Hand-over after the visit to a builders' merchant chain.

They want a hand-operated caulking gun under their own label, for window fitters and sealant crews. Volume is 100,000 a year. Their complaint about present guns is corners: the nozzle is cut at a slant, and the whole gun has to be twisted to follow the joint. The cartridge must turn to any angle about its own axis and stay there, also when full.

**It must take:** rigid 280 to 310 ml cartridges, 47 to 50 mm across and up to 220 mm long, with a 46 mm bore, a piston in the tail and an M15 nozzle neck. Loading needs no tools.

**In use**
- Stiff adhesive on a cold morning needs 1,500 N on the piston. The hand should then pull no more than 180 N at the trigger's end, friction included.
- A 310 ml cartridge should be empty in 35 full squeezes or fewer.
- Pressure holds between squeezes. The thumb of the holding hand lets it off with at most 30 N, at any thrust.
- Crews use up to 20 cartridges a day, outdoors, in rain and dust.
- Between joints the gun hangs from a ladder rung up to 30 mm across.
- Empty mass is at most 0.95 kg, since much of the work is overhead.
- With the plunger fully forward it must lie in a 400 mm van drawer.

**Cost:** the works cost must stay under 6 euros, packing excluded.

**The maker** is a volume hand-tool factory working in metal and plastic. It has no dipping plant, and final assembly is by hand at simple benches, so fiddly adjustment is out.

## Design

**What the thrust asks for**

The 46 mm bore has an area of 1,662 mm², so 1,500 N means 0.9 MPa in the cartridge. That force runs in a loop: piston, cartridge, front of the holder, back to the frame, trigger pivot, rod, piston. During a squeeze the trigger closes the loop. Between squeezes something else must, at the same 1,500 N. So there are two load cases for the frame, and the second one lasts longer.

Hand force and squeeze count pull against each other. The trigger's end is 131 mm from its pivot, and the pin that drives the rod sits a short arm above the pivot. With a quarter added for friction, 180 N allows an arm of about 12.6 mm. Thirty-five squeezes need 5.3 mm of rod each, or an arm of about 8.6 mm. I take 10.5 mm. The pull is 1,500 x 10.5 / 131 = 120 N before friction. The pin moves 7.5 mm over a 41.7 degree squeeze, and 0.7 mm of that is lost in the grip on the rod, which leaves 6.8 mm or 11.2 ml.

**Gripping a smooth rod**

A toothed rod with a pawl is the obvious alternative. With 6 mm teeth it delivers 10 ml or nothing, so a half squeeze is wasted, and the teeth cut into a rod that is a slender column. I choose a smooth rod and plates that cock and bite, which feed any part of a stroke.

The rod is 8 mm C45. Fully forward, it stands 225 mm out of its front guide. Taken as clamped at that guide, with its tip free to wander, it buckles at about 2,060 N; a 6 mm rod would go at 650 N.

The push plate has an 8.1 mm hole with a 3 mm land. Pushed at its tail, it cocks 1.8 degrees and two edges bite, 3.26 mm apart along the rod. The pin is 16.5 mm off the axis at mid-stroke, so the plate locks from a friction of 3.26 / (2 x 16.5) = 0.10. It is 9 mm thick, pressed and sintered to its outline, hardened, and soaked in oil so that it doesn't wedge on a dry rod.

The release lever works the same way in the other direction. It is hardened 3.5 mm C45 strip with an 8.3 mm hole and a 2.5 mm land. A spring tilts it 5.9 degrees about a lug on the frame, 17 mm above the rod's axis, and it too locks from 0.10. The thumb pushes its tail forward 3.5 degrees until it meets a stop tab, and the rod is free.

**Holding a cartridge that turns**

A half-round shell is the simple holder. In 1.8 mm steel it weighs about 272 g between the ends. Two curved rails of the same sheet, each spanning 52 degrees, weigh about 157 g. The gun comes to 865 g with rails; a shell would take it to about 980 g, past the limit. A 1 mm shell would weigh no more than the rails, but such thin sheet dents sooner. So I use two rails, spot welded to a drawn cup behind and a drawn yoke in front. Each end has four welds, 3 mm across: 1,500 / 4 / 7.07 = 53 MPa in shear. The cup is 53.5 mm inside, so a 50 mm tail can enter at a slant before the nose drops into the yoke. At 53 mm, a fully rigid 50 x 220 mm tube would have to give about 0.1 mm at its tail once the cup is coated.

The cup turns on a 22 mm spigot on the frame. A hollow M16 x 1.5 screw clamps a 44 mm thrust washer on the spigot's end, which leaves a fixed gap, so nobody adjusts anything at the bench. The cup's floor pulls on that washer. The screw's thinnest section, round its socket, is 67 mm², or 22 MPa before the tightening, whose torque is still to be set. A bought wave washer in an acetal spacer presses the cup forward with 170 N. About the washer's edge that resists 170 x 0.022 = 3.7 N m of tilt. A loaded holder of some 0.8 kg, with its weight 120 mm out, makes about 0.9 N m.

**One casting behind it all**

The frame could be two steel pressings welded together, but the nose thread, lever lug and stop tab would then be extra pieces to make and join. Six euros settles it: one aluminium die casting in A380 carries them all. It parts on the middle plane, with a 5 mm web, ribs and 2 degrees of draft. The lug takes the whole thrust after every squeeze, so it has 2.5 mm roots and a crowned face. The holes for screw and guide sleeve are drilled in line.

The trigger is a channel of 2 mm S355, pressed and then pierced, straddling the frame. Its pivot and drive pin share one cold-headed shape; only the drive pin is hardened, in its middle. Both grips are soft PVC. With no dipping plant, they are moulded over the finished metal and keyed through 4 mm holes.

The plunger disc is dished 1.5 mm steel, seated on the rod's shoulder. It is 39 mm across, which leaves 3.5 mm all round in the 46 mm bore, as a 47 mm cartridge lies 3.25 mm low in the cup. Its thin M6 nut is bought and lies inside the dish. The piston drags the disc round if the holder is turned under pressure, so the nut is set with high-strength thread locker. The rod's back end curls down into a hook, which gives the hand something to pull. It stands just far enough back for a 30 mm rung to pass between its tip and the release lever with the rod fully forward; 35 mm closer, the lever would nearly shut its mouth.

Coated parts are powder on frame, trigger and holder, and zinc on rod, lever, disc, screw, thrust washer, guide sleeve and springs.

**Order of assembly**

1. Mould the grips on frame and trigger; weld and coat the holder.
2. Press in the sleeve, lay the push plate in the frame's window, fit the trigger, and set both rivets.
3. Pass the drive spring in through the nose.
4. Add wave washer, spacer, holder and thrust washer. Tighten the screw, with thread locker, by a key through the yoke's slot.
5. Fit the brake spring and hook the lever in ahead of its lug.
6. Lay the disc in the holder, feed the rod in from behind, and lock the nut.

**Check against the brief**

- Cartridges: met by calculation. A fully rigid 50 x 220 mm tube goes in with about 0.4 mm to spare at its tail once the cup is coated. The M15 neck passes the yoke's 20 mm slot; no tool is needed. A cartridge of 210 mm or less ends at the cup's mouth or short of it, so its tail lies on the rails and is steadied only by the disc. One 47 mm across lies about 5 mm low there, and the hand must lift its tail some 2 mm to let the disc in.
- Turning: met by calculation for a full turn and for droop. At a friction of 0.15, one face of the joint holds about 0.4 N m; a full holder, its 0.8 kg some 5 mm off the axis, asks for 0.04. Under full thrust it turns stiffly, at about 4 N m from the washer's face plus the piston's drag on the disc; if a hand can't, the thrust washer needs a slicker face.
- 1,500 N: to be tested. The lug's roots are tightest in the frame, at an estimated 145 MPa against a yield of 160. Fatigue, at 28 x 20 = 560 loads a day, isn't worked out; if either falls short, the roots must grow.
- Hand force: 120 N before friction; about 150 N with it is an estimate, to be tested.
- Squeezes: met, 310 / 11.2 = 28 against 35.
- Holding: to be tested. It needs a friction of 0.10 on the rod, and silicone oil can make both plates slip until it is wiped. If the test fails, tighter holes or shorter lands must lower that 0.10.
- Release at 30 N: missed under load. I estimate 180 N at the tail for 1,500 N of thrust, so 30 N frees only about 250 N. Above that the user squeezes the trigger to take the load off the lever first. A second lever or a cam must multiply the thumb's push by more than 180 / 30 = 6, a ratio to fix once the 180 N is measured. The thumb's travel grows as much, from 4 mm (3.5 degrees at 65 mm) to over 24 mm, so its reach has to be tried, and the piece adds mass and cost.
- Twenty cartridges a day, rain and dust: to be tested. The push plate has only its oil against rust, the wave washer is bare steel, and the biting edges will mark the rod. The washer needs a coat or stainless steel.
- Rung: met by calculation. The hook is 41 mm across inside; with the rod fully forward and the hook hanging down, its tip stands about 31 mm behind the release lever, which just lets a 30 mm rung in. The hook's bending tolerance must stay inside that 1 mm. The thumb's new piece must stay out of the hook's mouth, as another 24 mm of rod to clear it would make 402 mm.
- Mass: met, 0.87 kg against 0.95.
- Drawer: met, 378 mm against 400.
- Works cost: not costed. Every piece has to be priced against the 6 euros before release. The single casting, the sheet-metal holder and the shared rivet shape serve it.

One weakness remains outside the targets: nothing limits the hand. On a blocked cartridge the lug's roots yield first, at about 1,500 x 160 / 145 = 1,660 N; I expect holder and rod to take a set from about 2,000 N.

Open points, not yet in the model that follows:
- Thumb's leverage: holds up release, as the casting may have to carry the new piece.
- Thrust limit: holds up release too; the drive must slip or give below 1,660 N.
- Wave washer's coat or stainless steel, and the swivel screw's torque: to be settled before release.

design.py (build123d, millimetres) builds the pieces and their assembly, and ends with product, the parts list, where each made piece names the folder of its shop programs. Its other words: bodies: what moves as one, the first standing still; joins: how the copies of a body hold; joints: a tree, each at 0 in the pose drawn; after: joints that move first; holds_by: the pair that keeps a setting, or hand, or load; flexible: thin and springy; stops: copies that meet at the end of a range; followers: pushed along until they touch; springs: their two ends; order: each copy with the way it comes from, and how far; show: about six seconds of the product at work; stands: false if it is held, hung or bolted down; set: formed after fitting; yearly: how many are made in a year; spec: the ratings, loads, sizes and flows of such a product.

FILE: design.py
import math
from functools import cache

from build123d import *

# x runs along the rod from the frame's nose; the frame's z is measured from the rod's axis.
AXIS_HEIGHT = 166.5

# Rod and plunger: the disc sits on the rod's shoulder, and its nut lies inside the dish
ROD_D, ROD_CHAMFER = 8, 0.5
ROD_SHOULDER_X = -223
STUD_D, STUD_PITCH, STUD_L = 6, 1, 5.5  # M6 end
HOOK_X, HOOK_BENDS, HOOK_END = 109, [(42, 30), (24.5, 120)], 13.5  # each bend: radius, angle; a 30 rung passes between lever and tip
DISC_D, DISC_DEPTH = 39, 6  # enters a cartridge's 46 bore, also when one 47 across lies low in the cup
DISC_T, DISC_CROWN_D, DISC_RIM, DISC_RADII, DISC_HOLE_D = 1.5, 14, 2.5, [6.5, 4], 6.1
NUT_AF, NUT_H = 10, 3  # ISO 4035 M6
ROD_TIP_X = ROD_SHOULDER_X - STUD_L

# Cradle: takes 280 to 310 ml cartridges, 47 to 50 across and up to 220 long; the tail enters the cup at a slant, then the nose drops in
CUP_D = 56.5
CUP_CORNER_R, YOKE_CORNER_R, CRADLE_ROLL = 5, 6.5, 5
CUP_SHEET, YOKE_SHEET, RAIL_SHEET = 1.5, 2.5, 1.8
CUP_R = CUP_D / 2
CUP_X, CUP_DEPTH = -2.5, 21
YOKE_X, YOKE_DEPTH = -236, 17
YOKE_SEAT = 20  # passes the cartridge's M15 neck and its nozzle
HORN = [(0, YOKE_DEPTH + 1, 0), (4, 11, 9), (20, 6, 2.5), (20, -1, 0)]  # the rim's trim line: height, depth, radius
RAIL_X0, RAIL_X1, RAIL_ARC, RAIL_SPLAY = YOKE_X + YOKE_CORNER_R, CUP_X - 7.5, 52, 70
RAIL_LAP, RAIL_STEP, RAIL_RAMP, RAIL_RAMP_R = 17, 1.25, 6, 12
WELD_D, WELD_DENT, WELD_INSET, WELD_ANGLE = 3, 0.3, 5, 13

# Swivel: the cup turns on the frame's spigot, and the hollow screw clamps the thrust washer on the spigot's end.
# The wave washer presses spacer and cup against that washer, which holds the cradle square up to 3.7 N m
FLANGE_D = 42
SPIGOT_D, SPIGOT_TAPER, SPIGOT_L = 22, 0.2, CUP_SHEET - CUP_X
SWIVEL_HOLE_D, WASHER_D, WASHER_T = 22.5, 44, 3  # the washer enters a cartridge's 46 bore
SCREW_D, SCREW_PITCH, SCREW_LENGTH, SCREW_NECK_D = 16, 1.5, 18, 14  # countersunk; the length is from the washer's face
SCREW_HEAD_D, SCREW_RIM, SOCKET_AF, SOCKET_DEPTH = 20, 0.5, 10, 5  # its key passes through the yoke's slot
WAVE_OD, WAVE_ID, WAVE_T, WAVE_H, WAVE_BORE = 36, 28, 0.6, 1.5, 36.5  # 2.7 high when free, 170 N as fitted
SPACER_GAP = 0.4  # to the frame's flange; the coats take half of it
SPACER_T, SPACER_FLOOR = -CUP_X - SPACER_GAP, -CUP_X - WAVE_H
WASHER_HOLE_D = SCREW_D + 0.5
HEAD_X = -SPIGOT_L - WASHER_T
SCREW_TIP_X = HEAD_X + SCREW_LENGTH
SCREW_THREAD = SCREW_LENGTH - WASHER_T - SCREW_PITCH

# Frame
THROAT, THROAT_R, WEB_R = (43.5, -43), 8, 2
WEB_OUTLINE = [(1, 21.5), (24.5, 39), (41, 39), (63.5, 20), (66.5, 19.5), (69, 15.5), (67, 11), (55.5, 11), (55.5, -42), (71, -57),
               (61.5, -64.5), (74, -142), (72.5, -157), (68, -161), (64.5, -158), (64.5, -150), THROAT, (35, -39.5), (1, -21)]
SPINE, SPINE_R, SPINE_T = [(54.25, 16.5), (54.25, -40), (68, -54.5)], 14, 3.5
PALM = [(63, -50.5), (73.5, -57), (60.5, -64), (73.5, -142), (72.5, -158), (67.5, -159)]  # the rib that shapes the grip
PALM_RADII, PALM_T, PALM_W, PALM_CREST = [4.5, 7, 40, 4.5], 6, 17, 2.5
GRIP_KEYS, KEY_D = [(53.5, -70), (58, -95)], 4  # holes that key the grip
TOP_RIB_X, TOP_RIB_Z, TOP_RIB_T = (2, 56.5), 17.5, 3.2
WEB, SPINE_W, TOP_RIB_W, LUG_W, TAB_W, DRAFT, RIB_R = 5, 15, 17, 16, 13, 2, 0.8
FLANGE_T, NOSE_D, BOSS_D, BOSS_X1 = 4, 24, 17, 56.5
GUSSET_L, GUSSET_T = 5, 3.5
WINDOW_X0, WINDOW_X1, WINDOW_Z0, WINDOW_Z1 = 18, 42, -20.5, 14
GUIDE_D, SEAT_D, SEAT_X = 8.3, 12.4, 53.5  # the rod's guides in screw and sleeve, and the brake spring's seat
SLOT_AT, SLOT_L, SLOT_W = (33.5, 28.5), 15.5, 9
EYE_AT, PIT_AT, EYE_D, PIT_D = (20, 26), (47.5, 25.5), 4, 4.5
MARKS, MARK_D = [(12, 24), (11, -18)], 4  # ejector marks
FULCRUM_X, FULCRUM_Z = 64.5, 17  # where the release lever rocks on the lug
LUG_X = FULCRUM_X - 0.2  # on the parting plane, ahead of the fulcrum by the draft
LUG, LUG_R = [(LUG_X, 21.5), (73, 14), (66, 9)], 1.5
LUG_CROWN_R, LUG_ROOT_R = 10, 2.5  # the lug holds the whole thrust between strokes: a crowned face and wide roots
TAB_Z, TAB_T = -16.5, 3
PIVOT_X, PIVOT_Z = 36.5, -27
HUB_D, HUB_W, PIVOT_HOLE_D = 12.5, 13.2, 6.2
POST, POST_W = [(37, -24, 1), (47, -24, 5), (47, -4, 1), (37, -4, 1)], 11  # a rib from the hub up the window's back

# Handle grip: z in front, front, back, drop toward the back, middle of the swell from web to back, half width
HANDLE_ROWS = [(-42, 39.5, 61, 1, 49, 11), (-44, 40, 63.5, 1, 50.5, 11), (-46.5, 40.5, 67, 1, 52.5, 11), (-49.5, 41, 71.5, 1, 55.5, 11),
               (-53.5, 41.5, 75.5, 0.5, 59.5, 11), (-58, 42.5, 77, 0, 61, 11), (-62, 43.5, 73.5, 0, 58.5, 11), (-66, 44, 69, 0, 56.5, 11),
               (-71, 45, 67.5, 0, 55.5, 11), (-78, 46.5, 68.5, 0, 56.5, 11), (-90, 49, 71, 0, 59, 11), (-107, 52, 74.5, 0, 62, 11),
               (-124, 55.5, 77.5, 0, 65, 11), (-138, 58.5, 79.5, 0, 67, 11), (-147, 60.5, 79.5, 0, 68, 11), (-153, 61, 79, 0, 65, 11),
               (-158, 61, 77.5, 0, 60, 10.5), (-162, 62, 76, 0, 56, 9), (-165, 64.5, 74, 0, 55, 6), (-AXIS_HEIGHT, 67.5, 71.5, 0, 55, 2.5)]
GRIP_WEB, GRIP_TOP, GRIP_CROWN_R = 4.3, -43.5, 80
GRIP_STATIONS = (-1, -0.97, -0.85, -0.62, -0.38, -0.15, 0.08, 0.3, 0.52, 0.72, 0.87, 0.96, 0.995, 1)

# Trigger, about its pivot, with z along the channel and through the drive pin: 12:1 at the tip
TRIGGER_TILT, PIN_ARM, SQUEEZE = 20, 10.5, 41.7
TRIGGER_T, TRIGGER_W, TRIGGER_BEND_R = 2, 18, 4
# The channel's floor, which shapes the grip's horn, belly and hook, and the line that it is trimmed to: x, z, radius
FLOOR = [(-13, 26, 0), (-23, -18, 12), (-34, -29.5, 7), (-26, -40, 10), (-31, -80, 200), (-26, -119, 13), (-45, -135, 0)]
CHEEK = [(-34, -22, 0), (-18, -17, 10), (-6, 18, 7), (8.5, 17.5, 7), (8.5, -3, 18), (-3.5, -14.5, 20), (-11, -37, 60),
         (-17.2, -64, 100), (-17.2, -101, 30), (-22, -121, 18), (-33.5, -132.5, 2), (-45, -119, 0), (-45, -22, 0)]
TRIGGER_KEYS, TRIM_PLAY = (-55, -90), 0.1  # holes that key the grip, and its room for the trimmed edge
RIVET_HEAD_D, RIVET_HEAD_H = 10, 2.5
RIVET_D, RIVET_TAIL_D, RIVET_PLAY, RIVET_LEAD, RIVET_SET_D, RIVET_SET_H = 6, 4, 0.1, 0.5, 7, 1.8
PIN_X = PIVOT_X + PIN_ARM * math.sin(math.radians(TRIGGER_TILT))

# Trigger grip: z in front, front, back, drop toward the back, fullness of the front (2 is an ellipse), half width
TRIGGER_ROWS = [(-9.5, -18, -1, 7, 7, 11), (-15, -23, -2.5, 5.5, 6, 11), (-20.5, -28.5, -4, 3.5, 4, 11), (-25.5, -34, -5, 2, 3, 11),
                (-29.5, -37.5, -6, 1, 2.5, 11), (-32.5, -37.5, -7, 0.5, 2.5, 11), (-35.5, -33.5, -8, 0.5, 2.5, 11),
                (-38.5, -30.5, -9, 0.5, 2.5, 11), (-43, -29.5, -10.5, 0, 2.5, 11), (-50, -30.5, -12, 0, 2.5, 11), (-60, -31.5, -14, 0, 2, 11),
                (-73, -32, -15, 0, 2, 11), (-87, -32, -15, 0, 2, 11), (-99, -31, -15, 0.5, 2, 11), (-108, -29.5, -16.5, 2, 2, 11),
                (-114.5, -29.5, -19, 4, 2, 11), (-119.5, -31.5, -22.5, 5.5, 2, 11), (-123, -35, -27, 6.5, 2, 11),
                (-125.5, -38, -31, 7.5, 2, 10.5), (-128, -39.5, -33.5, 6.5, 2, 8.5), (-131.5, -39, -36.5, 2.5, 2, 4)]
# The hollow that takes the handle, with a cross rib that ends the stroke: z, floor
HOLLOW_ROWS = [(-5, -7), (-19, -19.5), (-28, -27), (-32, -27), (-41, -22.5), (-72, -25.5), (-92, -25), (-110.5, -23), (-112, -21), (-114.5, -21),
               (-115.5, -23), (-120, -24), (-127, -29.5), (-131, -29.5)]
HOLLOW_W, HOLLOW_BACK, HOLLOW_DRAFT, HOLLOW_R = 11, 10, 0.02, 3

# Push plate: pushed at its tail, it cocks 2 degrees and the edges of its land bite the rod, from a friction of 0.10;
# at rest the sleeve holds it square and free
PLATE_T, PLATE_W, PLATE_TOP, PLATE_SHOULDER, TAIL_W, TAIL_END = 9, 22, 12.5, -5, 12, -19.5
PLATE_HOLE_D, PLATE_LAND, LAND_STEP, REAR_MOUTH_D, FRONT_MOUTH_D = 8.1, 3, 0.25, 9.2, 10.2
PLATE_X = PIN_X - RIVET_D / 2
SLEEVE_D, SLEEVE_BORE, SLEEVE_L = 10.55, 10.5, SEAT_X - PLATE_X  # knurled and pressed through the rear boss, it guides the rod
SPRING_D = 11.6
DRIVE_WIRE, DRIVE_COILS, DRIVE_FREE = 1.2, 4.5, 24
DRIVE_FITTED = PLATE_X - PLATE_T - SCREW_TIP_X


def cocked(hole, land):
    """The angle at which both edges of a land meet the rod."""
    return math.acos(ROD_D / math.hypot(hole, land)) - math.atan(land / hole)


# Release lever, about its hole: tilted 6 degrees, both edges of the land bite the rod, from a friction of 0.10, and keep it from going back;
LEVER_T, LEVER_W = 3.5, 22
LEVER_TOP, LEVER_KNEE, LEVER_TAIL, LEVER_BEND, LEVER_BEND_R = 19, 35.5, 17.5, 36, 6
LEVER_HOLE_D, LEVER_LAND, RELEASE, FORK_Z, FORK_R, LEVER_END_R = 8.3, 2.5, 3.5, 10, 1.5, 8
FORK_W = WEB + 2 * LUG_ROOT_R  # the lug's roots centre the fork
LEVER_SINK_D = LEVER_HOLE_D + 2 * (LEVER_T - LEVER_LAND)
BRAKE_WIRE, BRAKE_COILS, BRAKE_FREE = 0.9, 4, 20
TILT = cocked(LEVER_HOLE_D, LEVER_LAND)
LEVER_X = FULCRUM_X + FULCRUM_Z * math.tan(TILT) - LEVER_T / 2 / math.cos(TILT)
LEVER_Z = (LEVER_T - LEVER_LAND) / 2 * math.sin(TILT)
TAB_X = FULCRUM_X - LEVER_T + (FULCRUM_Z - TAB_Z - 0.5) * math.tan(TILT - math.radians(RELEASE))
BRAKE_FITTED = LEVER_X - LEVER_T / 2 / math.cos(TILT) - SPRING_D / 2 * math.tan(TILT) - SEAT_X


def rounded_polygon(corners):
    """A face through corners (x, y, radius)."""
    with BuildSketch(mode=Mode.PRIVATE) as shape:
        Polygon(*[c[:2] for c in corners], align=None)
        for x, y, radius in corners:
            if radius:
                fillet(shape.vertices().sort_by_distance((x, y, 0))[0], radius)
    return shape.sketch


def drafted(sketch, width, draft=DRAFT):
    """The near half of a feature that stands on the parting plane."""
    face = (Plane.XZ * sketch).face()
    return Solid.extrude_taper(face if face.normal_at().Y < 0 else -face, (0, -width / 2, 0), draft)


def rib(sketch, width, web, crest=RIB_R, root=RIB_R):
    """A drafted rib with a rounded crest, filleted where it stands on the web."""
    with BuildPart(mode=Mode.PRIVATE) as part:
        add(drafted(sketch, width))
        fillet(part.edges().group_by(Axis.Y)[0], crest)
        bare = part.part
        with BuildSketch(Plane.XZ):
            Rectangle(400, 400)
        extrude(amount=WEB / 2)
        fillet([e for wire in part.faces().sort_by(SortBy.AREA)[-2].inner_wires() for e in wire.edges()], root)
        add(drafted(web, FLANGE_D), mode=Mode.INTERSECT)
    return [bare, part.part]


def band(points, radius, thickness):
    """A strip with round ends along a line with rounded corners."""
    with BuildSketch(mode=Mode.PRIVATE) as shape:
        with BuildLine():
            FilletPolyline(*points, radius=radius)
            offset(amount=thickness / 2, side=Side.BOTH)
        make_face()
    return shape.sketch


@cache
def frame_casting():
    with BuildSketch() as web:
        add(rounded_polygon([(*c, THROAT_R if c == THROAT else WEB_R) for c in WEB_OUTLINE[::-1]]))
    with BuildSketch() as top_rib:
        with Locations((sum(TOP_RIB_X) / 2, TOP_RIB_Z)):
            RectangleRounded(TOP_RIB_X[1] - TOP_RIB_X[0], TOP_RIB_T, 1.4)
    with BuildSketch() as tab:  # stops the release lever once it has let go of the rod
        with Locations((TAB_X, TAB_Z)):
            RectangleRounded(TAB_X - SPINE[0][0], TAB_T, 1, align=(Align.MAX, Align.CENTER))
    with BuildSketch() as gusset:
        with Locations((FLANGE_T + 1, 0)):
            RectangleRounded(GUSSET_L, GUSSET_T, 1.2)
    with BuildSketch() as hub:
        with Locations((PIVOT_X, PIVOT_Z)):
            Circle(HUB_D / 2)
    lug = rounded_polygon([*[(*c, LUG_R) for c in LUG], (LUG_X, FULCRUM_Z, LUG_CROWN_R)])
    stop_x = PIN_X + RIVET_D / 2  # the drive pin rests here when the trigger is open
    window = rounded_polygon([(WINDOW_X0, WINDOW_Z0, 4), (stop_x, WINDOW_Z0, 3.5), (stop_x, -12, 2), (WINDOW_X1, -10, 2),
                              (WINDOW_X1, WINDOW_Z1, 4), (WINDOW_X0, WINDOW_Z1, 2.5)])
    with BuildSketch() as openings:
        with Locations(SLOT_AT):
            SlotOverall(SLOT_L, SLOT_W)
        with Locations(EYE_AT):
            Circle(EYE_D / 2)
        with Locations(*GRIP_KEYS):
            Circle(KEY_D / 2)
    with BuildPart() as frame:
        with BuildSketch():
            add(rounded_polygon([(-SPIGOT_L, 0, 0), (-SPIGOT_L, -SPIGOT_D / 2, 0.5), (0, -SPIGOT_D / 2 - SPIGOT_TAPER, 0.5),
                                 (0, -FLANGE_D / 2, 0), (FLANGE_T, -FLANGE_D / 2, 1.5), (FLANGE_T + 1.5, -NOSE_D / 2, 1.5),
                                 (WINDOW_X0 + 1, -NOSE_D / 2, 0), (WINDOW_X0 + 1, 0, 0)]))
            add(rounded_polygon([(WINDOW_X1 - 1, 0, 0), (WINDOW_X1 - 1, -BOSS_D / 2, 0), (BOSS_X1, -BOSS_D / 2, 1),
                                 (BOSS_X1, 0, 0)]))
        revolve(axis=Axis.X)
        split(bisect_by=Plane.XZ)
        add(rib(band(SPINE, SPINE_R, SPINE_T), SPINE_W, web.sketch))
        add(rib(band(PALM, PALM_RADII, PALM_T), PALM_W, web.sketch, PALM_CREST))
        for sketch, width in ((top_rib.sketch, TOP_RIB_W), (hub.sketch, HUB_W), (rounded_polygon(POST), POST_W)):
            add(rib(sketch, width, web.sketch))
        add(rib(lug, LUG_W, web.sketch, root=LUG_ROOT_R))
        for sketch, width in ((tab.sketch, TAB_W), (gusset.sketch, FLANGE_D - 2)):
            add(drafted(sketch, width))
        for face in (window, *openings.faces()):
            add(drafted(face, NOSE_D + 1, -3), mode=Mode.SUBTRACT)
        with Locations(Plane.XZ.offset(WEB / 2)):
            with Locations(PIT_AT):
                Cone(PIT_D / 2 - 0.4, PIT_D / 2 + 0.4, 2.4, mode=Mode.SUBTRACT)
            with Locations(*MARKS):
                Cone(MARK_D / 2 - 0.2, MARK_D / 2 + 0.2, 0.6, mode=Mode.SUBTRACT)
        mirror(about=Plane.XZ)
        with Locations(Plane.YZ.offset(SEAT_X)):
            Cone(SEAT_D / 2, SEAT_D / 2 + 0.3, BOSS_X1 - SEAT_X, align=(Align.CENTER, Align.CENTER, Align.MIN), mode=Mode.SUBTRACT)
    return frame.part


@cache
def make_frame():
    with BuildPart() as frame:
        add(frame_casting())
        with BuildSketch(Plane.YZ.offset(-SPIGOT_L)):
            Circle(SCREW_D / 2)  # M16 x 1.5
        extrude(amount=SPIGOT_L + WINDOW_X0 + 2, mode=Mode.SUBTRACT)
        with Locations(Plane.YZ.offset(BOSS_X1)):
            Hole(SLEEVE_BORE / 2, BOSS_X1 - WINDOW_X0)
        with Locations(Plane.XZ.offset(HUB_W / 2)), Locations((PIVOT_X, PIVOT_Z)):
            Hole(PIVOT_HOLE_D / 2, HUB_W)
    return frame.part


def even(rows, count=64):
    """Rows at even steps, on curves that pass through the given ones and never overshoot them."""
    steps = [math.hypot(b[0] - a[0], max(abs(b[k] - a[k]) for k in (1, 2, -1))) for a, b in zip(rows, rows[1:])]
    rates = [[(v - u) / h for u, v in zip(a, b)] for a, b, h in zip(rows, rows[1:], steps)]
    slopes = [rates[0], *([2 * p * q / (p + q) if p * q > 0 else 0 for p, q in zip(a, b)] for a, b in zip(rates, rates[1:])), rates[-1]]
    for i in range(count):
        s, k = i * sum(steps) / (count - 1), 0
        while k < len(steps) - 1 and s > steps[k]:
            s, k = s - steps[k], k + 1
        t, h = s / steps[k], steps[k]
        yield [(1 - t) ** 2 * ((1 + 2 * t) * a + t * h * p) + t * t * ((3 - 2 * t) * b + (t - 1) * h * q)
               for a, b, p, q in zip(rows[k], rows[k + 1], slopes[k], slopes[k + 1])]


def grip_body(rows, width):
    """A smooth body through rows (z, front, back, drop, ...); width gives its half width from s = -1 in front to 1 at the back."""
    sections = []
    for z, front, back, drop, *shape in even(rows):
        places = [(s, front + (back - front) * (s + 1) / 2, z - drop * (s + 1) / 2) for s in GRIP_STATIONS]
        sides = [[Vector(x, side * width(s, x, *shape), h) for s, x, h in places] for side in (-1, 1)]
        sections.append(Wire([Edge.make_spline(p, [(0, p[1].Y, 0), (0, -p[-2].Y, 0)], parameters=list(range(len(p))), scale=False)
                              for p in sides]))
    return Solid.make_loft(sections)


@cache
def handle_body():
    def width(s, x, swell, half):  # a thin web, which enters the trigger, swells to a round back for the palm
        web = min(GRIP_WEB, half)
        return (web + (half - web) / (1 + math.exp((swell - x) / 1.6))) * (1 - s ** 4) ** 0.4
    with BuildPart() as body:
        add(grip_body(HANDLE_ROWS, width))
        with Locations((HANDLE_ROWS[0][1], 0, GRIP_TOP - GRIP_CROWN_R)):  # a crown gives the upper end its draft
            Cylinder(GRIP_CROWN_R, 2 * GRIP_CROWN_R, rotation=(0, 93, 0), mode=Mode.INTERSECT)
    return body.part


@cache
def make_handle_grip():
    with BuildPart() as grip:
        add(handle_body())
        add(make_frame(), mode=Mode.SUBTRACT)
    return grip.part


@cache
def trigger_form(inset=0):
    """The outside of the pressed channel, or with an inset of one sheet its inside."""
    back, top, bottom = 2 * TRIGGER_W, FLOOR[0][1], FLOOR[-1][1]
    with BuildPart() as form:
        with BuildSketch(Plane.XZ):
            add(rounded_polygon([*FLOOR, (back, bottom, 0), (back, top, 0)]))
            if inset:
                offset(amount=-inset)
        extrude(amount=TRIGGER_W / 2 - inset, both=True)
        sides = form.faces().filter_by(Plane.XZ).edges()
        fillet([e for e in sides if e.center().X < 0 and bottom + 3 < e.center().Z < top - 3], TRIGGER_BEND_R + TRIGGER_T - inset)
    return form.part


@cache
def make_trigger(edge=0):
    with BuildPart() as trigger:
        add(trigger_form())
        add(trigger_form(TRIGGER_T), mode=Mode.SUBTRACT)
        with BuildSketch(Plane.XZ):
            add(rounded_polygon(CHEEK))
            if edge:
                offset(amount=edge)
        extrude(amount=TRIGGER_W, both=True, mode=Mode.INTERSECT)
        with BuildSketch(Plane.YZ), Locations(*[(0, z) for z in TRIGGER_KEYS]):
            Circle(KEY_D / 2)
        extrude(amount=-2 * TRIGGER_W, mode=Mode.SUBTRACT)
        for diameter, side in ((RIVET_D, 1), (RIVET_TAIL_D, -1)):  # the rivets' shoulders bear on the far cheek
            with BuildSketch(Plane.XZ), Locations((0, 0), (0, PIN_ARM)):
                Circle((diameter + RIVET_PLAY) / 2)
            extrude(amount=side * TRIGGER_W, mode=Mode.SUBTRACT)
    return trigger.part


@cache
def trigger_body():
    def width(s, x, full, half):  # round for the fingers, square at the back
        return half * ((1 - abs(s) ** full) ** 0.5 if s < 0 else (1 - s ** 8) ** 0.25)
    return grip_body(TRIGGER_ROWS, width)


@cache
def trigger_hollow():
    with BuildPart() as hollow:
        for z, floor in HOLLOW_ROWS:
            with BuildSketch(Plane.XY.offset(z)):
                mouth = HOLLOW_W / 2
                half = mouth - HOLLOW_DRAFT * (HOLLOW_BACK - floor)
                add(rounded_polygon([(floor, half, HOLLOW_R), (floor, -half, HOLLOW_R), (HOLLOW_BACK, -mouth, 0), (HOLLOW_BACK, mouth, 0)]))
        loft(ruled=True)
    return hollow.part


@cache
def make_trigger_grip():
    with BuildPart() as grip:
        add(trigger_body())
        add(make_trigger(TRIM_PLAY), mode=Mode.SUBTRACT)
        add(trigger_hollow(), mode=Mode.SUBTRACT)
    return grip.part

def make_trigger_rivet(tail=0):
    """A shouldered rivet as set, or with a plain tail of that length before it is set."""
    head, neck, shoulder, end = RIVET_HEAD_D / 2, RIVET_TAIL_D / 2, TRIGGER_T - TRIGGER_W, -TRIGGER_W
    with BuildPart() as rivet:
        with BuildSketch(Plane.XZ):
            with BuildLine():
                SagittaArc((0, RIVET_HEAD_H), (head, 0.4), 0.5)
                Polyline((head, 0.4), (head, 0), (RIVET_D / 2, 0), (RIVET_D / 2, shoulder), (neck, shoulder))
                if tail:
                    Polyline((neck, shoulder), (neck, end - tail + RIVET_LEAD), (neck - RIVET_LEAD, end - tail), (0, end - tail), (0, RIVET_HEAD_H))
                else:
                    Polyline((neck, shoulder), (neck, end), (RIVET_SET_D / 2, end))
                    SagittaArc((RIVET_SET_D / 2, end), (0, end - RIVET_SET_H), 0.45)
                    Line((0, end - RIVET_SET_H), (0, RIVET_HEAD_H))
            make_face()
        revolve(axis=Axis.Z)
    return rivet.part


def make_drive_pin():
    return make_trigger_rivet()


def plate_outline():
    head, tail = PLATE_W / 2, TAIL_W / 2
    side = [(tail, TAIL_END, 1.5), (tail, PLATE_SHOULDER - 2.5, 2), (head, PLATE_SHOULDER, 1), (head, PLATE_TOP, head - 1)]
    return rounded_polygon(side + [(-x, y, r) for x, y, r in side[::-1]])


def plate_bore():
    """The hole from back to front, as points (r, z): the land begins on the middle plane, between two cones that back its edges."""
    land, start, end = PLATE_HOLE_D / 2, PLATE_T / 2, PLATE_T / 2 + PLATE_LAND
    return [(REAR_MOUTH_D / 2, 0), (land + LAND_STEP, start - LAND_STEP), (land, start), (land, end), (land + LAND_STEP, end),
            (FRONT_MOUTH_D / 2, PLATE_T)]


def make_push_plate():
    with BuildPart() as plate:
        with BuildSketch():
            add(plate_outline())
        extrude(amount=PLATE_T)
        with BuildSketch(Plane.XZ):
            Polygon((0, 0), *plate_bore(), (0, PLATE_T), align=None)
        revolve(axis=Axis.Z, mode=Mode.SUBTRACT)
    return plate.part


def make_release_lever():
    bend = math.radians(LEVER_BEND)
    with BuildPart() as lever:
        with BuildSketch(Plane.XZ):
            with BuildLine():
                FilletPolyline((0, LEVER_TOP), (0, -LEVER_KNEE), (LEVER_TAIL * math.sin(bend), -LEVER_KNEE - LEVER_TAIL * math.cos(bend)),
                               radius=LEVER_BEND_R + LEVER_T / 2)
            trace(line_width=LEVER_T)
        extrude(amount=LEVER_W / 2, both=True)
        across = lever.edges().filter_by(lambda e: abs(e.length - LEVER_T) < 1e-3 and e.geom_type == GeomType.LINE).group_by(Axis.Z)
        fillet(across[0], LEVER_END_R)
        fillet(lever.edges().filter_by(Axis.X).group_by(Axis.Z)[-1], FORK_R)
        with BuildSketch(Plane.YZ), Locations((0, FORK_Z)):
            RectangleRounded(FORK_W, LEVER_TOP, FORK_R, align=(Align.CENTER, Align.MIN))  # straddles the frame ahead of the lug
        extrude(amount=LEVER_T, both=True, mode=Mode.SUBTRACT)
        with Locations(Plane.YZ.offset(LEVER_T / 2)):
            CounterSinkHole(LEVER_HOLE_D / 2, LEVER_SINK_D / 2, LEVER_T, 90)
    return lever.part


def make_rod():
    with BuildPart() as rod:
        with BuildLine(Plane.XZ) as path:
            last = Line((ROD_SHOULDER_X, 0), (HOOK_X, 0))
            for radius, angle in HOOK_BENDS:
                last = JernArc(last @ 1, last % 1, radius, -angle)
            Line(last @ 1, last @ 1 + last % 1 * HOOK_END)
        with BuildSketch(Plane.YZ.offset(ROD_SHOULDER_X)):
            Circle(ROD_D / 2)
        sweep(path=path.line)
        with BuildSketch(Plane.YZ.offset(ROD_SHOULDER_X)):
            Circle(STUD_D / 2)
        extrude(amount=-STUD_L)
        ends = rod.faces().filter_by(GeomType.PLANE).sort_by(Axis.X)
        chamfer([ends[0].edge(), ends[-1].edge()], ROD_CHAMFER)
    return rod.part


def dish(diameter):
    with BuildPart() as part:
        with BuildSketch(Plane.XZ):
            with BuildLine():
                rim = DISC_DEPTH - DISC_T
                FilletPolyline((0, 0), (DISC_CROWN_D / 2, 0), (DISC_D / 2 - DISC_RIM, rim), (diameter / 2, rim), radius=DISC_RADII)
                offset(amount=DISC_T, side=Side.LEFT)
            make_face()
        revolve(axis=Axis.Z)
    return part.part


def make_plunger_disc():
    with BuildPart() as disc:
        add(dish(DISC_D))
        Hole(DISC_HOLE_D / 2, DISC_DEPTH)
    return disc.part


def make_plunger_nut():
    with BuildPart() as nut:
        with BuildSketch():
            RegularPolygon(NUT_AF / 2, 6, major_radius=False)
            Circle(STUD_D / 2, mode=Mode.SUBTRACT)
        extrude(amount=NUT_H)
        with BuildSketch(Plane.XZ):
            Polygon((0, 0), (NUT_AF / 2, 0), (NUT_AF / 2 + 0.625 * NUT_H, NUT_H / 2), (NUT_AF / 2, NUT_H), (0, NUT_H), align=None)
        revolve(axis=Axis.Z, mode=Mode.INTERSECT)
    return nut.part


def cup_form(depth, corner, inset=0):
    """The outside of a drawn cup, or with an inset of one sheet its inside."""
    with BuildPart() as form:
        with BuildSketch(Plane.XY.offset(inset)):
            Circle(CUP_R - inset)
        extrude(amount=depth - inset)
        fillet(form.edges().sort_by(Axis.Z)[0], corner - inset)
    return form.part


def make_rear_cup():
    with BuildPart() as cup:
        add(cup_form(CUP_DEPTH, CUP_CORNER_R))
        add(cup_form(CUP_DEPTH, CUP_CORNER_R, CUP_SHEET), mode=Mode.SUBTRACT)
        Hole(SWIVEL_HOLE_D / 2, CUP_DEPTH)
    return cup.part


def make_front_yoke():
    with BuildPart() as yoke:
        add(cup_form(YOKE_DEPTH, YOKE_CORNER_R))
        add(cup_form(YOKE_DEPTH, YOKE_CORNER_R, YOKE_SHEET), mode=Mode.SUBTRACT)
        with BuildSketch():
            SlotCenterPoint((0, CUP_R / 2), (0, 0), YOKE_SEAT)
        extrude(amount=YOKE_DEPTH, mode=Mode.SUBTRACT)
        with BuildSketch(Plane.YZ):  # the rim is cut back to two horns, so that the cartridge drops in
            add(rounded_polygon([*HORN, (CUP_R + 1, -1, 0), (CUP_R + 1, YOKE_DEPTH + 1, 0)]))
        extrude(amount=CUP_R + 1, both=True, mode=Mode.SUBTRACT)
    return yoke.part


def rail_shell(arc, beyond=0):
    """A strip curved about the rod; both ends step out to lap the cup and the yoke."""
    lap, middle = CUP_R, CUP_R - RAIL_STEP
    line = [(RAIL_X0 - beyond, lap), (RAIL_X0 + RAIL_LAP, lap), (RAIL_X0 + RAIL_LAP + RAIL_RAMP, middle),
            (RAIL_X1 - RAIL_LAP - RAIL_RAMP, middle), (RAIL_X1 - RAIL_LAP, lap), (RAIL_X1 + beyond, lap)]
    with BuildPart() as shell:
        with BuildSketch(Plane.XZ.rotated((180 - arc / 2, 0, 0))):
            with BuildLine():
                FilletPolyline(*line, radius=RAIL_RAMP_R)
                offset(amount=RAIL_SHEET, side=Side.LEFT)
            make_face()
        revolve(axis=Axis.X, revolution_arc=arc)
    return shell.part


def weld_dents():
    dent = Cone(WELD_D / 2 + WELD_DENT, WELD_D / 2 - WELD_DENT, 2 * WELD_DENT, mode=Mode.PRIVATE)
    return [Rot(angle, 0, 0) * Pos(x, 0, -CUP_R - RAIL_SHEET) * dent
            for angle in (-WELD_ANGLE, WELD_ANGLE) for x in (RAIL_X0 + WELD_INSET, RAIL_X1 - WELD_INSET)]


def make_rail():
    with BuildPart() as rail:
        add(rail_shell(RAIL_ARC))
        add(weld_dents(), mode=Mode.SUBTRACT)
    return rail.part


def make_swivel_screw():
    head, neck, tip = SCREW_HEAD_D / 2, SCREW_NECK_D / 2, -SCREW_LENGTH
    with BuildPart() as screw:
        with BuildSketch(Plane.XZ):
            Polygon((0, tip), (SCREW_D / 2, tip), (SCREW_D / 2, tip + SCREW_THREAD), (neck, tip + SCREW_THREAD), (neck, neck - head),
                    (head, 0), (head, SCREW_RIM), (0, SCREW_RIM), align=None)
        revolve(axis=Axis.Z)
        Hole(GUIDE_D / 2, SCREW_LENGTH)
        with BuildSketch(Plane.XY.offset(SCREW_RIM)):
            RegularPolygon(SOCKET_AF / 2, 6, major_radius=False)
        extrude(amount=-SOCKET_DEPTH, mode=Mode.SUBTRACT)
    return screw.part


def make_swivel_spacer():
    with BuildPart() as spacer:
        with BuildSketch(Plane.XZ):
            bore, recess, rim = SPIGOT_D / 2 + 2 * SPIGOT_TAPER, WAVE_BORE / 2, FLANGE_D / 2
            add(rounded_polygon([(bore, 0, 0), (rim, 0, 0), (rim - 0.1, SPACER_T, 0.5), (recess + 0.1, SPACER_T, 0), (recess, SPACER_FLOOR, 0.25),
                                 (bore + 0.05, SPACER_FLOOR, 0)]))
        revolve(axis=Axis.Z)
    return spacer.part


def make_wave_washer():
    wave, turns = (WAVE_H - WAVE_T) / 2, [math.radians(10 * k) for k in range(36)]
    rims = [Edge.make_spline([(d / 2 * math.cos(a), d / 2 * math.sin(a), wave + wave * math.cos(3 * a)) for a in turns], periodic=True)
            for d in (WAVE_ID, WAVE_OD)]
    with BuildPart() as washer:
        extrude(Face.make_surface_from_curves(*rims), amount=WAVE_T, dir=(0, 0, 1))
    return washer.part


def ring(outside, bore, length):
    with BuildPart() as part:
        with BuildSketch():
            Circle(outside / 2)
            Circle(bore / 2, mode=Mode.SUBTRACT)
        extrude(amount=length)
    return part.part


def make_thrust_washer():
    with BuildPart() as washer:
        with BuildSketch():
            Circle(WASHER_D / 2)
        extrude(amount=WASHER_T)
        with Locations((0, 0, WASHER_T)):
            CounterSinkHole(WASHER_HOLE_D / 2, SCREW_HEAD_D / 2, WASHER_T, 90)
    return washer.part


def make_stop_sleeve():
    return ring(SLEEVE_D, GUIDE_D, SLEEVE_L)


def make_drive_spring():
    return ring(SPRING_D, SPRING_D - 2 * DRIVE_WIRE, DRIVE_FITTED)


def make_brake_spring():
    return ring(SPRING_D, SPRING_D - 2 * BRAKE_WIRE, BRAKE_FITTED)


def on_rod(x, way=1):
    """A place on the rod's axis with z along it, backward (1) or forward (-1), and y up."""
    return Plane((x, 0, 0), x_dir=(0, way, 0), z_dir=(way, 0, 0)).location


if __name__ == "__main__":
    gun = Pos(0, 0, AXIS_HEIGHT)
    cradle = gun * Rot(-CRADLE_ROLL, 0, 0)
    trigger = gun * Pos(PIVOT_X, 0, PIVOT_Z) * Rot(0, TRIGGER_TILT, 0)
    rail = make_rail()
    assembly = Compound(children=[
        gun * make_frame(),  # Frame-1
        gun * make_handle_grip(),  # Handle grip-1
        trigger * make_trigger(),  # Trigger-1
        trigger * make_trigger_grip(),  # Trigger grip-1
        trigger * Pos(0, -TRIGGER_W / 2, 0) * Rot(90, 0, 0) * make_trigger_rivet(),  # Trigger rivet-1
        trigger * Pos(0, -TRIGGER_W / 2, PIN_ARM) * Rot(90, 0, 0) * make_drive_pin(),  # Drive pin-1
        gun * on_rod(PLATE_X, -1) * make_push_plate(),  # Push plate-1
        gun * on_rod(PLATE_X) * make_stop_sleeve(),  # Stop sleeve-1
        gun * on_rod(SCREW_TIP_X) * make_drive_spring(),  # Drive spring-1
        gun * on_rod(SEAT_X) * make_brake_spring(),  # Brake spring-1
        gun * Pos(LEVER_X, 0, LEVER_Z) * Rot(0, -math.degrees(TILT), 0) * make_release_lever(),  # Release lever-1
        gun * make_rod(),  # Rod-1
        gun * on_rod(ROD_SHOULDER_X, -1) * make_plunger_disc(),  # Plunger disc-1
        gun * on_rod(ROD_SHOULDER_X - DISC_T, -1) * make_plunger_nut(),  # Plunger nut-1
        gun * on_rod(CUP_X) * make_swivel_spacer(),  # Swivel spacer-1
        gun * on_rod(0, -1) * make_wave_washer(),  # Wave washer-1
        gun * on_rod(-SPIGOT_L, -1) * make_thrust_washer(),  # Thrust washer-1
        gun * on_rod(HEAD_X, -1) * make_swivel_screw(),  # Swivel screw-1
        cradle * on_rod(CUP_X, -1) * make_rear_cup(),  # Rear cup-1
        cradle * on_rod(YOKE_X) * make_front_yoke(),  # Front yoke-1
        *[cradle * Rot(angle, 0, 0) * rail for angle in (-RAIL_SPLAY, RAIL_SPLAY)],  # Rail
    ])

RED, BLACK, ZINC = "#d03030 paint", "black paint", "zinc steel"
GRIP = "#d03030 plastic"
THRUST, DRAWN_BACK = 1500, 150
DISC_FACE_X = ROD_SHOULDER_X - DISC_DEPTH
ROD_FORWARD = DISC_FACE_X - YOKE_X - YOKE_SHEET
ROD_BACK = HEAD_X - SCREW_RIM - ROD_SHOULDER_X  # leaves 220 between disc and yoke
FEED = PIN_ARM * (math.sin(math.radians(TRIGGER_TILT)) + math.sin(math.radians(SQUEEZE - TRIGGER_TILT)))
PIN_DROP = -PIVOT_Z - PIN_ARM * math.cos(math.radians(TRIGGER_TILT))
# The rod's advance, 6.8: the pin's, less what cocks the plate about the sleeve's edge
STEP = FEED - (PIN_DROP + SLEEVE_D / 2) * math.tan(cocked(PLATE_HOLE_D, PLATE_LAND))
AHEAD, BEHIND, NEAR, BELOW = [-1, 0, 0], [1, 0, 0], [0, -1, 0], [0, 0, -1]


def at(x, z=0):
    return [x, 0, AXIS_HEIGHT + z]


def rolled(angle):
    """The way out from the rod, that many degrees round from the cradle's bottom."""
    return [0, math.sin(math.radians(angle - CRADLE_ROLL)), -math.cos(math.radians(angle - CRADLE_ROLL))]


product = {
    "name": "Caulking gun with rotating cradle",
    "yearly": 100000,
    "pieces": {
        "Frame": {"folder": "frame", "material": "aluminium A380", "finish": BLACK,
                  "threads": [{"male": False, "d": SCREW_D, "pitch": SCREW_PITCH, "from": [-SPIGOT_L, 0, 0], "to": [WINDOW_X0, 0, 0]}]},
        "Handle grip": {"folder": "handle_grip", "material": "PVC", "finish": GRIP},
        "Trigger": {"folder": "trigger", "material": "structural steel S355", "finish": BLACK},
        "Trigger grip": {"folder": "trigger_grip", "material": "PVC", "finish": GRIP},
        "Trigger rivet": {"folder": "trigger_rivet", "material": "cold-heading steel C10C", "finish": "blackened steel", "set": True},
        "Drive pin": {"folder": "drive_pin", "material": "bolt steel 23MnB4", "finish": "blackened steel", "set": True},
        "Push plate": {"folder": "push_plate", "material": "sintered steel", "finish": "#8c8868 steel"},
        "Stop sleeve": {"folder": "stop_sleeve", "material": "cold-heading steel C10C", "finish": ZINC},
        "Drive spring": {"folder": "drive_spring", "material": "spring steel", "finish": ZINC},
        "Brake spring": {"folder": "brake_spring", "material": "spring steel", "finish": ZINC},
        "Release lever": {"folder": "release_lever", "material": "steel C45", "finish": ZINC},
        "Rod": {"folder": "rod", "material": "steel C45", "finish": ZINC,
                "threads": [{"male": True, "d": STUD_D, "pitch": STUD_PITCH, "from": [ROD_TIP_X, 0, 0], "to": [ROD_SHOULDER_X, 0, 0]}]},
        "Plunger disc": {"folder": "plunger_disc", "material": "structural steel S355", "finish": ZINC},
        "Plunger nut": {"bought": "ISO4035 M6"},
        "Swivel spacer": {"folder": "swivel_spacer", "material": "acetal (POM)", "finish": "black plastic"},
        "Wave washer": {"bought": "wave spring washer 28 x 36 x 0.6, 170 N", "material": "spring steel", "finish": "bright steel",
                        "grams": 1.9, "flexible": True},
        "Thrust washer": {"folder": "thrust_washer", "material": "structural steel S355", "finish": ZINC},
        "Swivel screw": {"folder": "swivel_screw", "material": "cold-heading steel C10C", "finish": ZINC,
                         "threads": [{"male": True, "d": SCREW_D, "pitch": SCREW_PITCH, "from": [0, 0, -SCREW_LENGTH],
                                      "to": [0, 0, SCREW_THREAD - SCREW_LENGTH]}]},
        "Rear cup": {"folder": "rear_cup", "material": "structural steel S355", "finish": RED},
        "Front yoke": {"folder": "front_yoke", "material": "structural steel S355", "finish": RED},
        "Rail": {"folder": "rail", "material": "structural steel S355", "finish": RED},
    },
    "bodies": {
        "frame": ["Frame-1"],
        "trigger": ["Trigger-1", "Trigger grip-1", "Trigger rivet-1", "Drive pin-1"],
        "push plate": ["Push plate-1"],
        "release lever": ["Release lever-1"],
        "rod": ["Rod-1", "Plunger disc-1", "Plunger nut-1"],
        "cradle": ["Rear cup-1", "Front yoke-1", "Rail-1", "Rail-2", "Swivel spacer-1"],
    },
    "joins": [["Handle grip-1", "Frame-1", "overmould"], ["Trigger grip-1", "Trigger-1", "overmould"],
              ["Trigger rivet-1", "Trigger-1", "stake"], ["Drive pin-1", "Trigger-1", "stake"],
              ["Stop sleeve-1", "Frame-1", "press"],
              ["Swivel screw-1", "Frame-1", "glue"],  # thread locker, since the cradle turns on the washer that it clamps
              ["Plunger nut-1", "Rod-1", "glue"],  # high-strength thread locker, since the cartridge's piston drags the disc round
              # Two spot welds, 3 across, at each lap
              *[[side, end, "weld"] for side in ("Rail-1", "Rail-2") for end in ("Rear cup-1", "Front yoke-1")]],
    "joints": [
        {"name": "squeeze", "type": "hinge", "on": "frame", "moves": "trigger", "at": at(PIVOT_X, PIVOT_Z), "axis": NEAR, "range": [0, SQUEEZE]},
        # The plate also cocks on the rod and carries it forward, one way only
        {"name": "feed", "type": "slide", "on": "frame", "moves": "push plate", "at": at(PLATE_X), "axis": AHEAD, "range": [0, FEED]},
        # The lever has no pin: its fork rocks on the lug
        {"name": "release", "type": "hinge", "on": "frame", "moves": "release lever", "at": at(FULCRUM_X, FULCRUM_Z), "axis": [0, 1, 0],
         "range": [0, RELEASE]},
        # Only the way back needs the release
        {"name": "plunger", "type": "turn-slide", "on": "frame", "moves": "rod", "at": at(0), "axis": BEHIND, "range": [-ROD_FORWARD, ROD_BACK],
         "after": {"release": RELEASE}, "holds_by": ["Release lever-1", "Rod-1"]},
        {"name": "swivel", "type": "hinge", "on": "frame", "moves": "cradle", "at": at(CUP_X), "axis": BEHIND,
         "holds_by": ["Wave washer-1", "Swivel spacer-1"]},
    ],
    "stops": [
        {"joint": "squeeze", "at": 0, "between": ["Drive pin-1", "Frame-1"]},
        {"joint": "squeeze", "at": SQUEEZE, "between": ["Trigger grip-1", "Handle grip-1"]},
        {"joint": "release", "at": RELEASE, "between": ["Release lever-1", "Frame-1"]},
        {"joint": "plunger.slide", "at": -ROD_FORWARD, "between": ["Plunger disc-1", "Front yoke-1"]},
        {"joint": "plunger.slide", "at": ROD_BACK, "between": ["Plunger disc-1", "Swivel screw-1"]},
    ],
    "followers": [{"joint": "feed", "between": ["Push plate-1", "Drive pin-1"], "toward": -1}],
    "springs": [
        {"copy": "Drive spring-1", "from": ["frame", at(SCREW_TIP_X)], "to": ["push plate", at(SCREW_TIP_X + DRIVE_FITTED)]},
        {"copy": "Brake spring-1", "from": ["frame", at(SEAT_X)], "to": ["release lever", at(SEAT_X + BRAKE_FITTED)]},
    ],
    "order": [
        {"put": ["Frame-1"]},
        {"put": ["Handle grip-1"], "from": BELOW, "travel": 130},
        {"group": "trigger", "steps": [{"put": ["Trigger-1"]}, {"put": ["Trigger grip-1"], "from": BELOW, "travel": 130}]},
        {"put": ["Stop sleeve-1"], "from": BEHIND, "travel": 40},
        {"put": ["Push plate-1"], "from": NEAR, "travel": 25},
        {"put": ["@trigger"], "from": [-1, 0, -1], "travel": 60},
        {"put": ["Trigger rivet-1", "Drive pin-1"], "from": NEAR, "travel": 30},
        {"put": ["Drive spring-1"], "from": AHEAD, "travel": 40},
        {"group": "cradle", "steps": [{"put": ["Rear cup-1"]}, {"put": ["Rail-1"], "from": rolled(-RAIL_SPLAY), "travel": 20},
                                      {"put": ["Rail-2"], "from": rolled(RAIL_SPLAY), "travel": 20},
                                      {"put": ["Front yoke-1"], "from": AHEAD, "travel": 20}]},
        {"put": ["Wave washer-1"], "from": AHEAD, "travel": 10},
        {"put": ["Swivel spacer-1"], "from": AHEAD, "travel": 10},
        {"put": ["@cradle"], "from": AHEAD, "travel": 20},
        {"put": ["Thrust washer-1"], "path": [[-40, 0, 0], [0, 0, 60]]},
        {"put": ["Swivel screw-1"], "path": [[-45, 0, 0], [0, 0, 50]]},
        {"put": ["Brake spring-1"], "from": BEHIND, "travel": 25},
        {"put": ["Release lever-1"], "path": [[8.5 * math.tan(TILT), 0, -8.5], [0, -30, 0]]},
        {"put": ["Plunger disc-1"], "path": [[20, 0, 0], [0, 0, 60]]},
        {"put": ["Rod-1"], "from": BEHIND, "travel": 310},
        {"put": ["Plunger nut-1"], "from": AHEAD, "travel": 30},
    ],
    "show": [
        {"move": {"release": RELEASE}, "seconds": 0.3},
        {"move": {"plunger.slide": DRAWN_BACK}, "seconds": 1},
        {"move": {"release": 0}, "seconds": 0.3},
        *[move for k in (1, 2, 3) for move in ({"move": {"squeeze": SQUEEZE, "plunger.slide": DRAWN_BACK - k * STEP}, "seconds": 0.6},
                                               {"move": {"squeeze": 0}, "seconds": 0.4})],
        {"move": {"swivel": 360}, "seconds": 1.5},
    ],
    "stands": False,
    "spec": {"size": [380, None, 205], "grams": 865,
             "work": [{"drive": "squeeze", "by": "hand", "out": "feed", "travel": round(STEP, 1), "newtons": THRUST}],
             "loads": [{"on": "Front yoke-1", "newtons": THRUST, "way": AHEAD, "at": at(YOKE_X + YOKE_SHEET)},
                       {"on": "Plunger disc-1", "newtons": THRUST, "way": BEHIND, "at": at(DISC_FACE_X)}]},
}
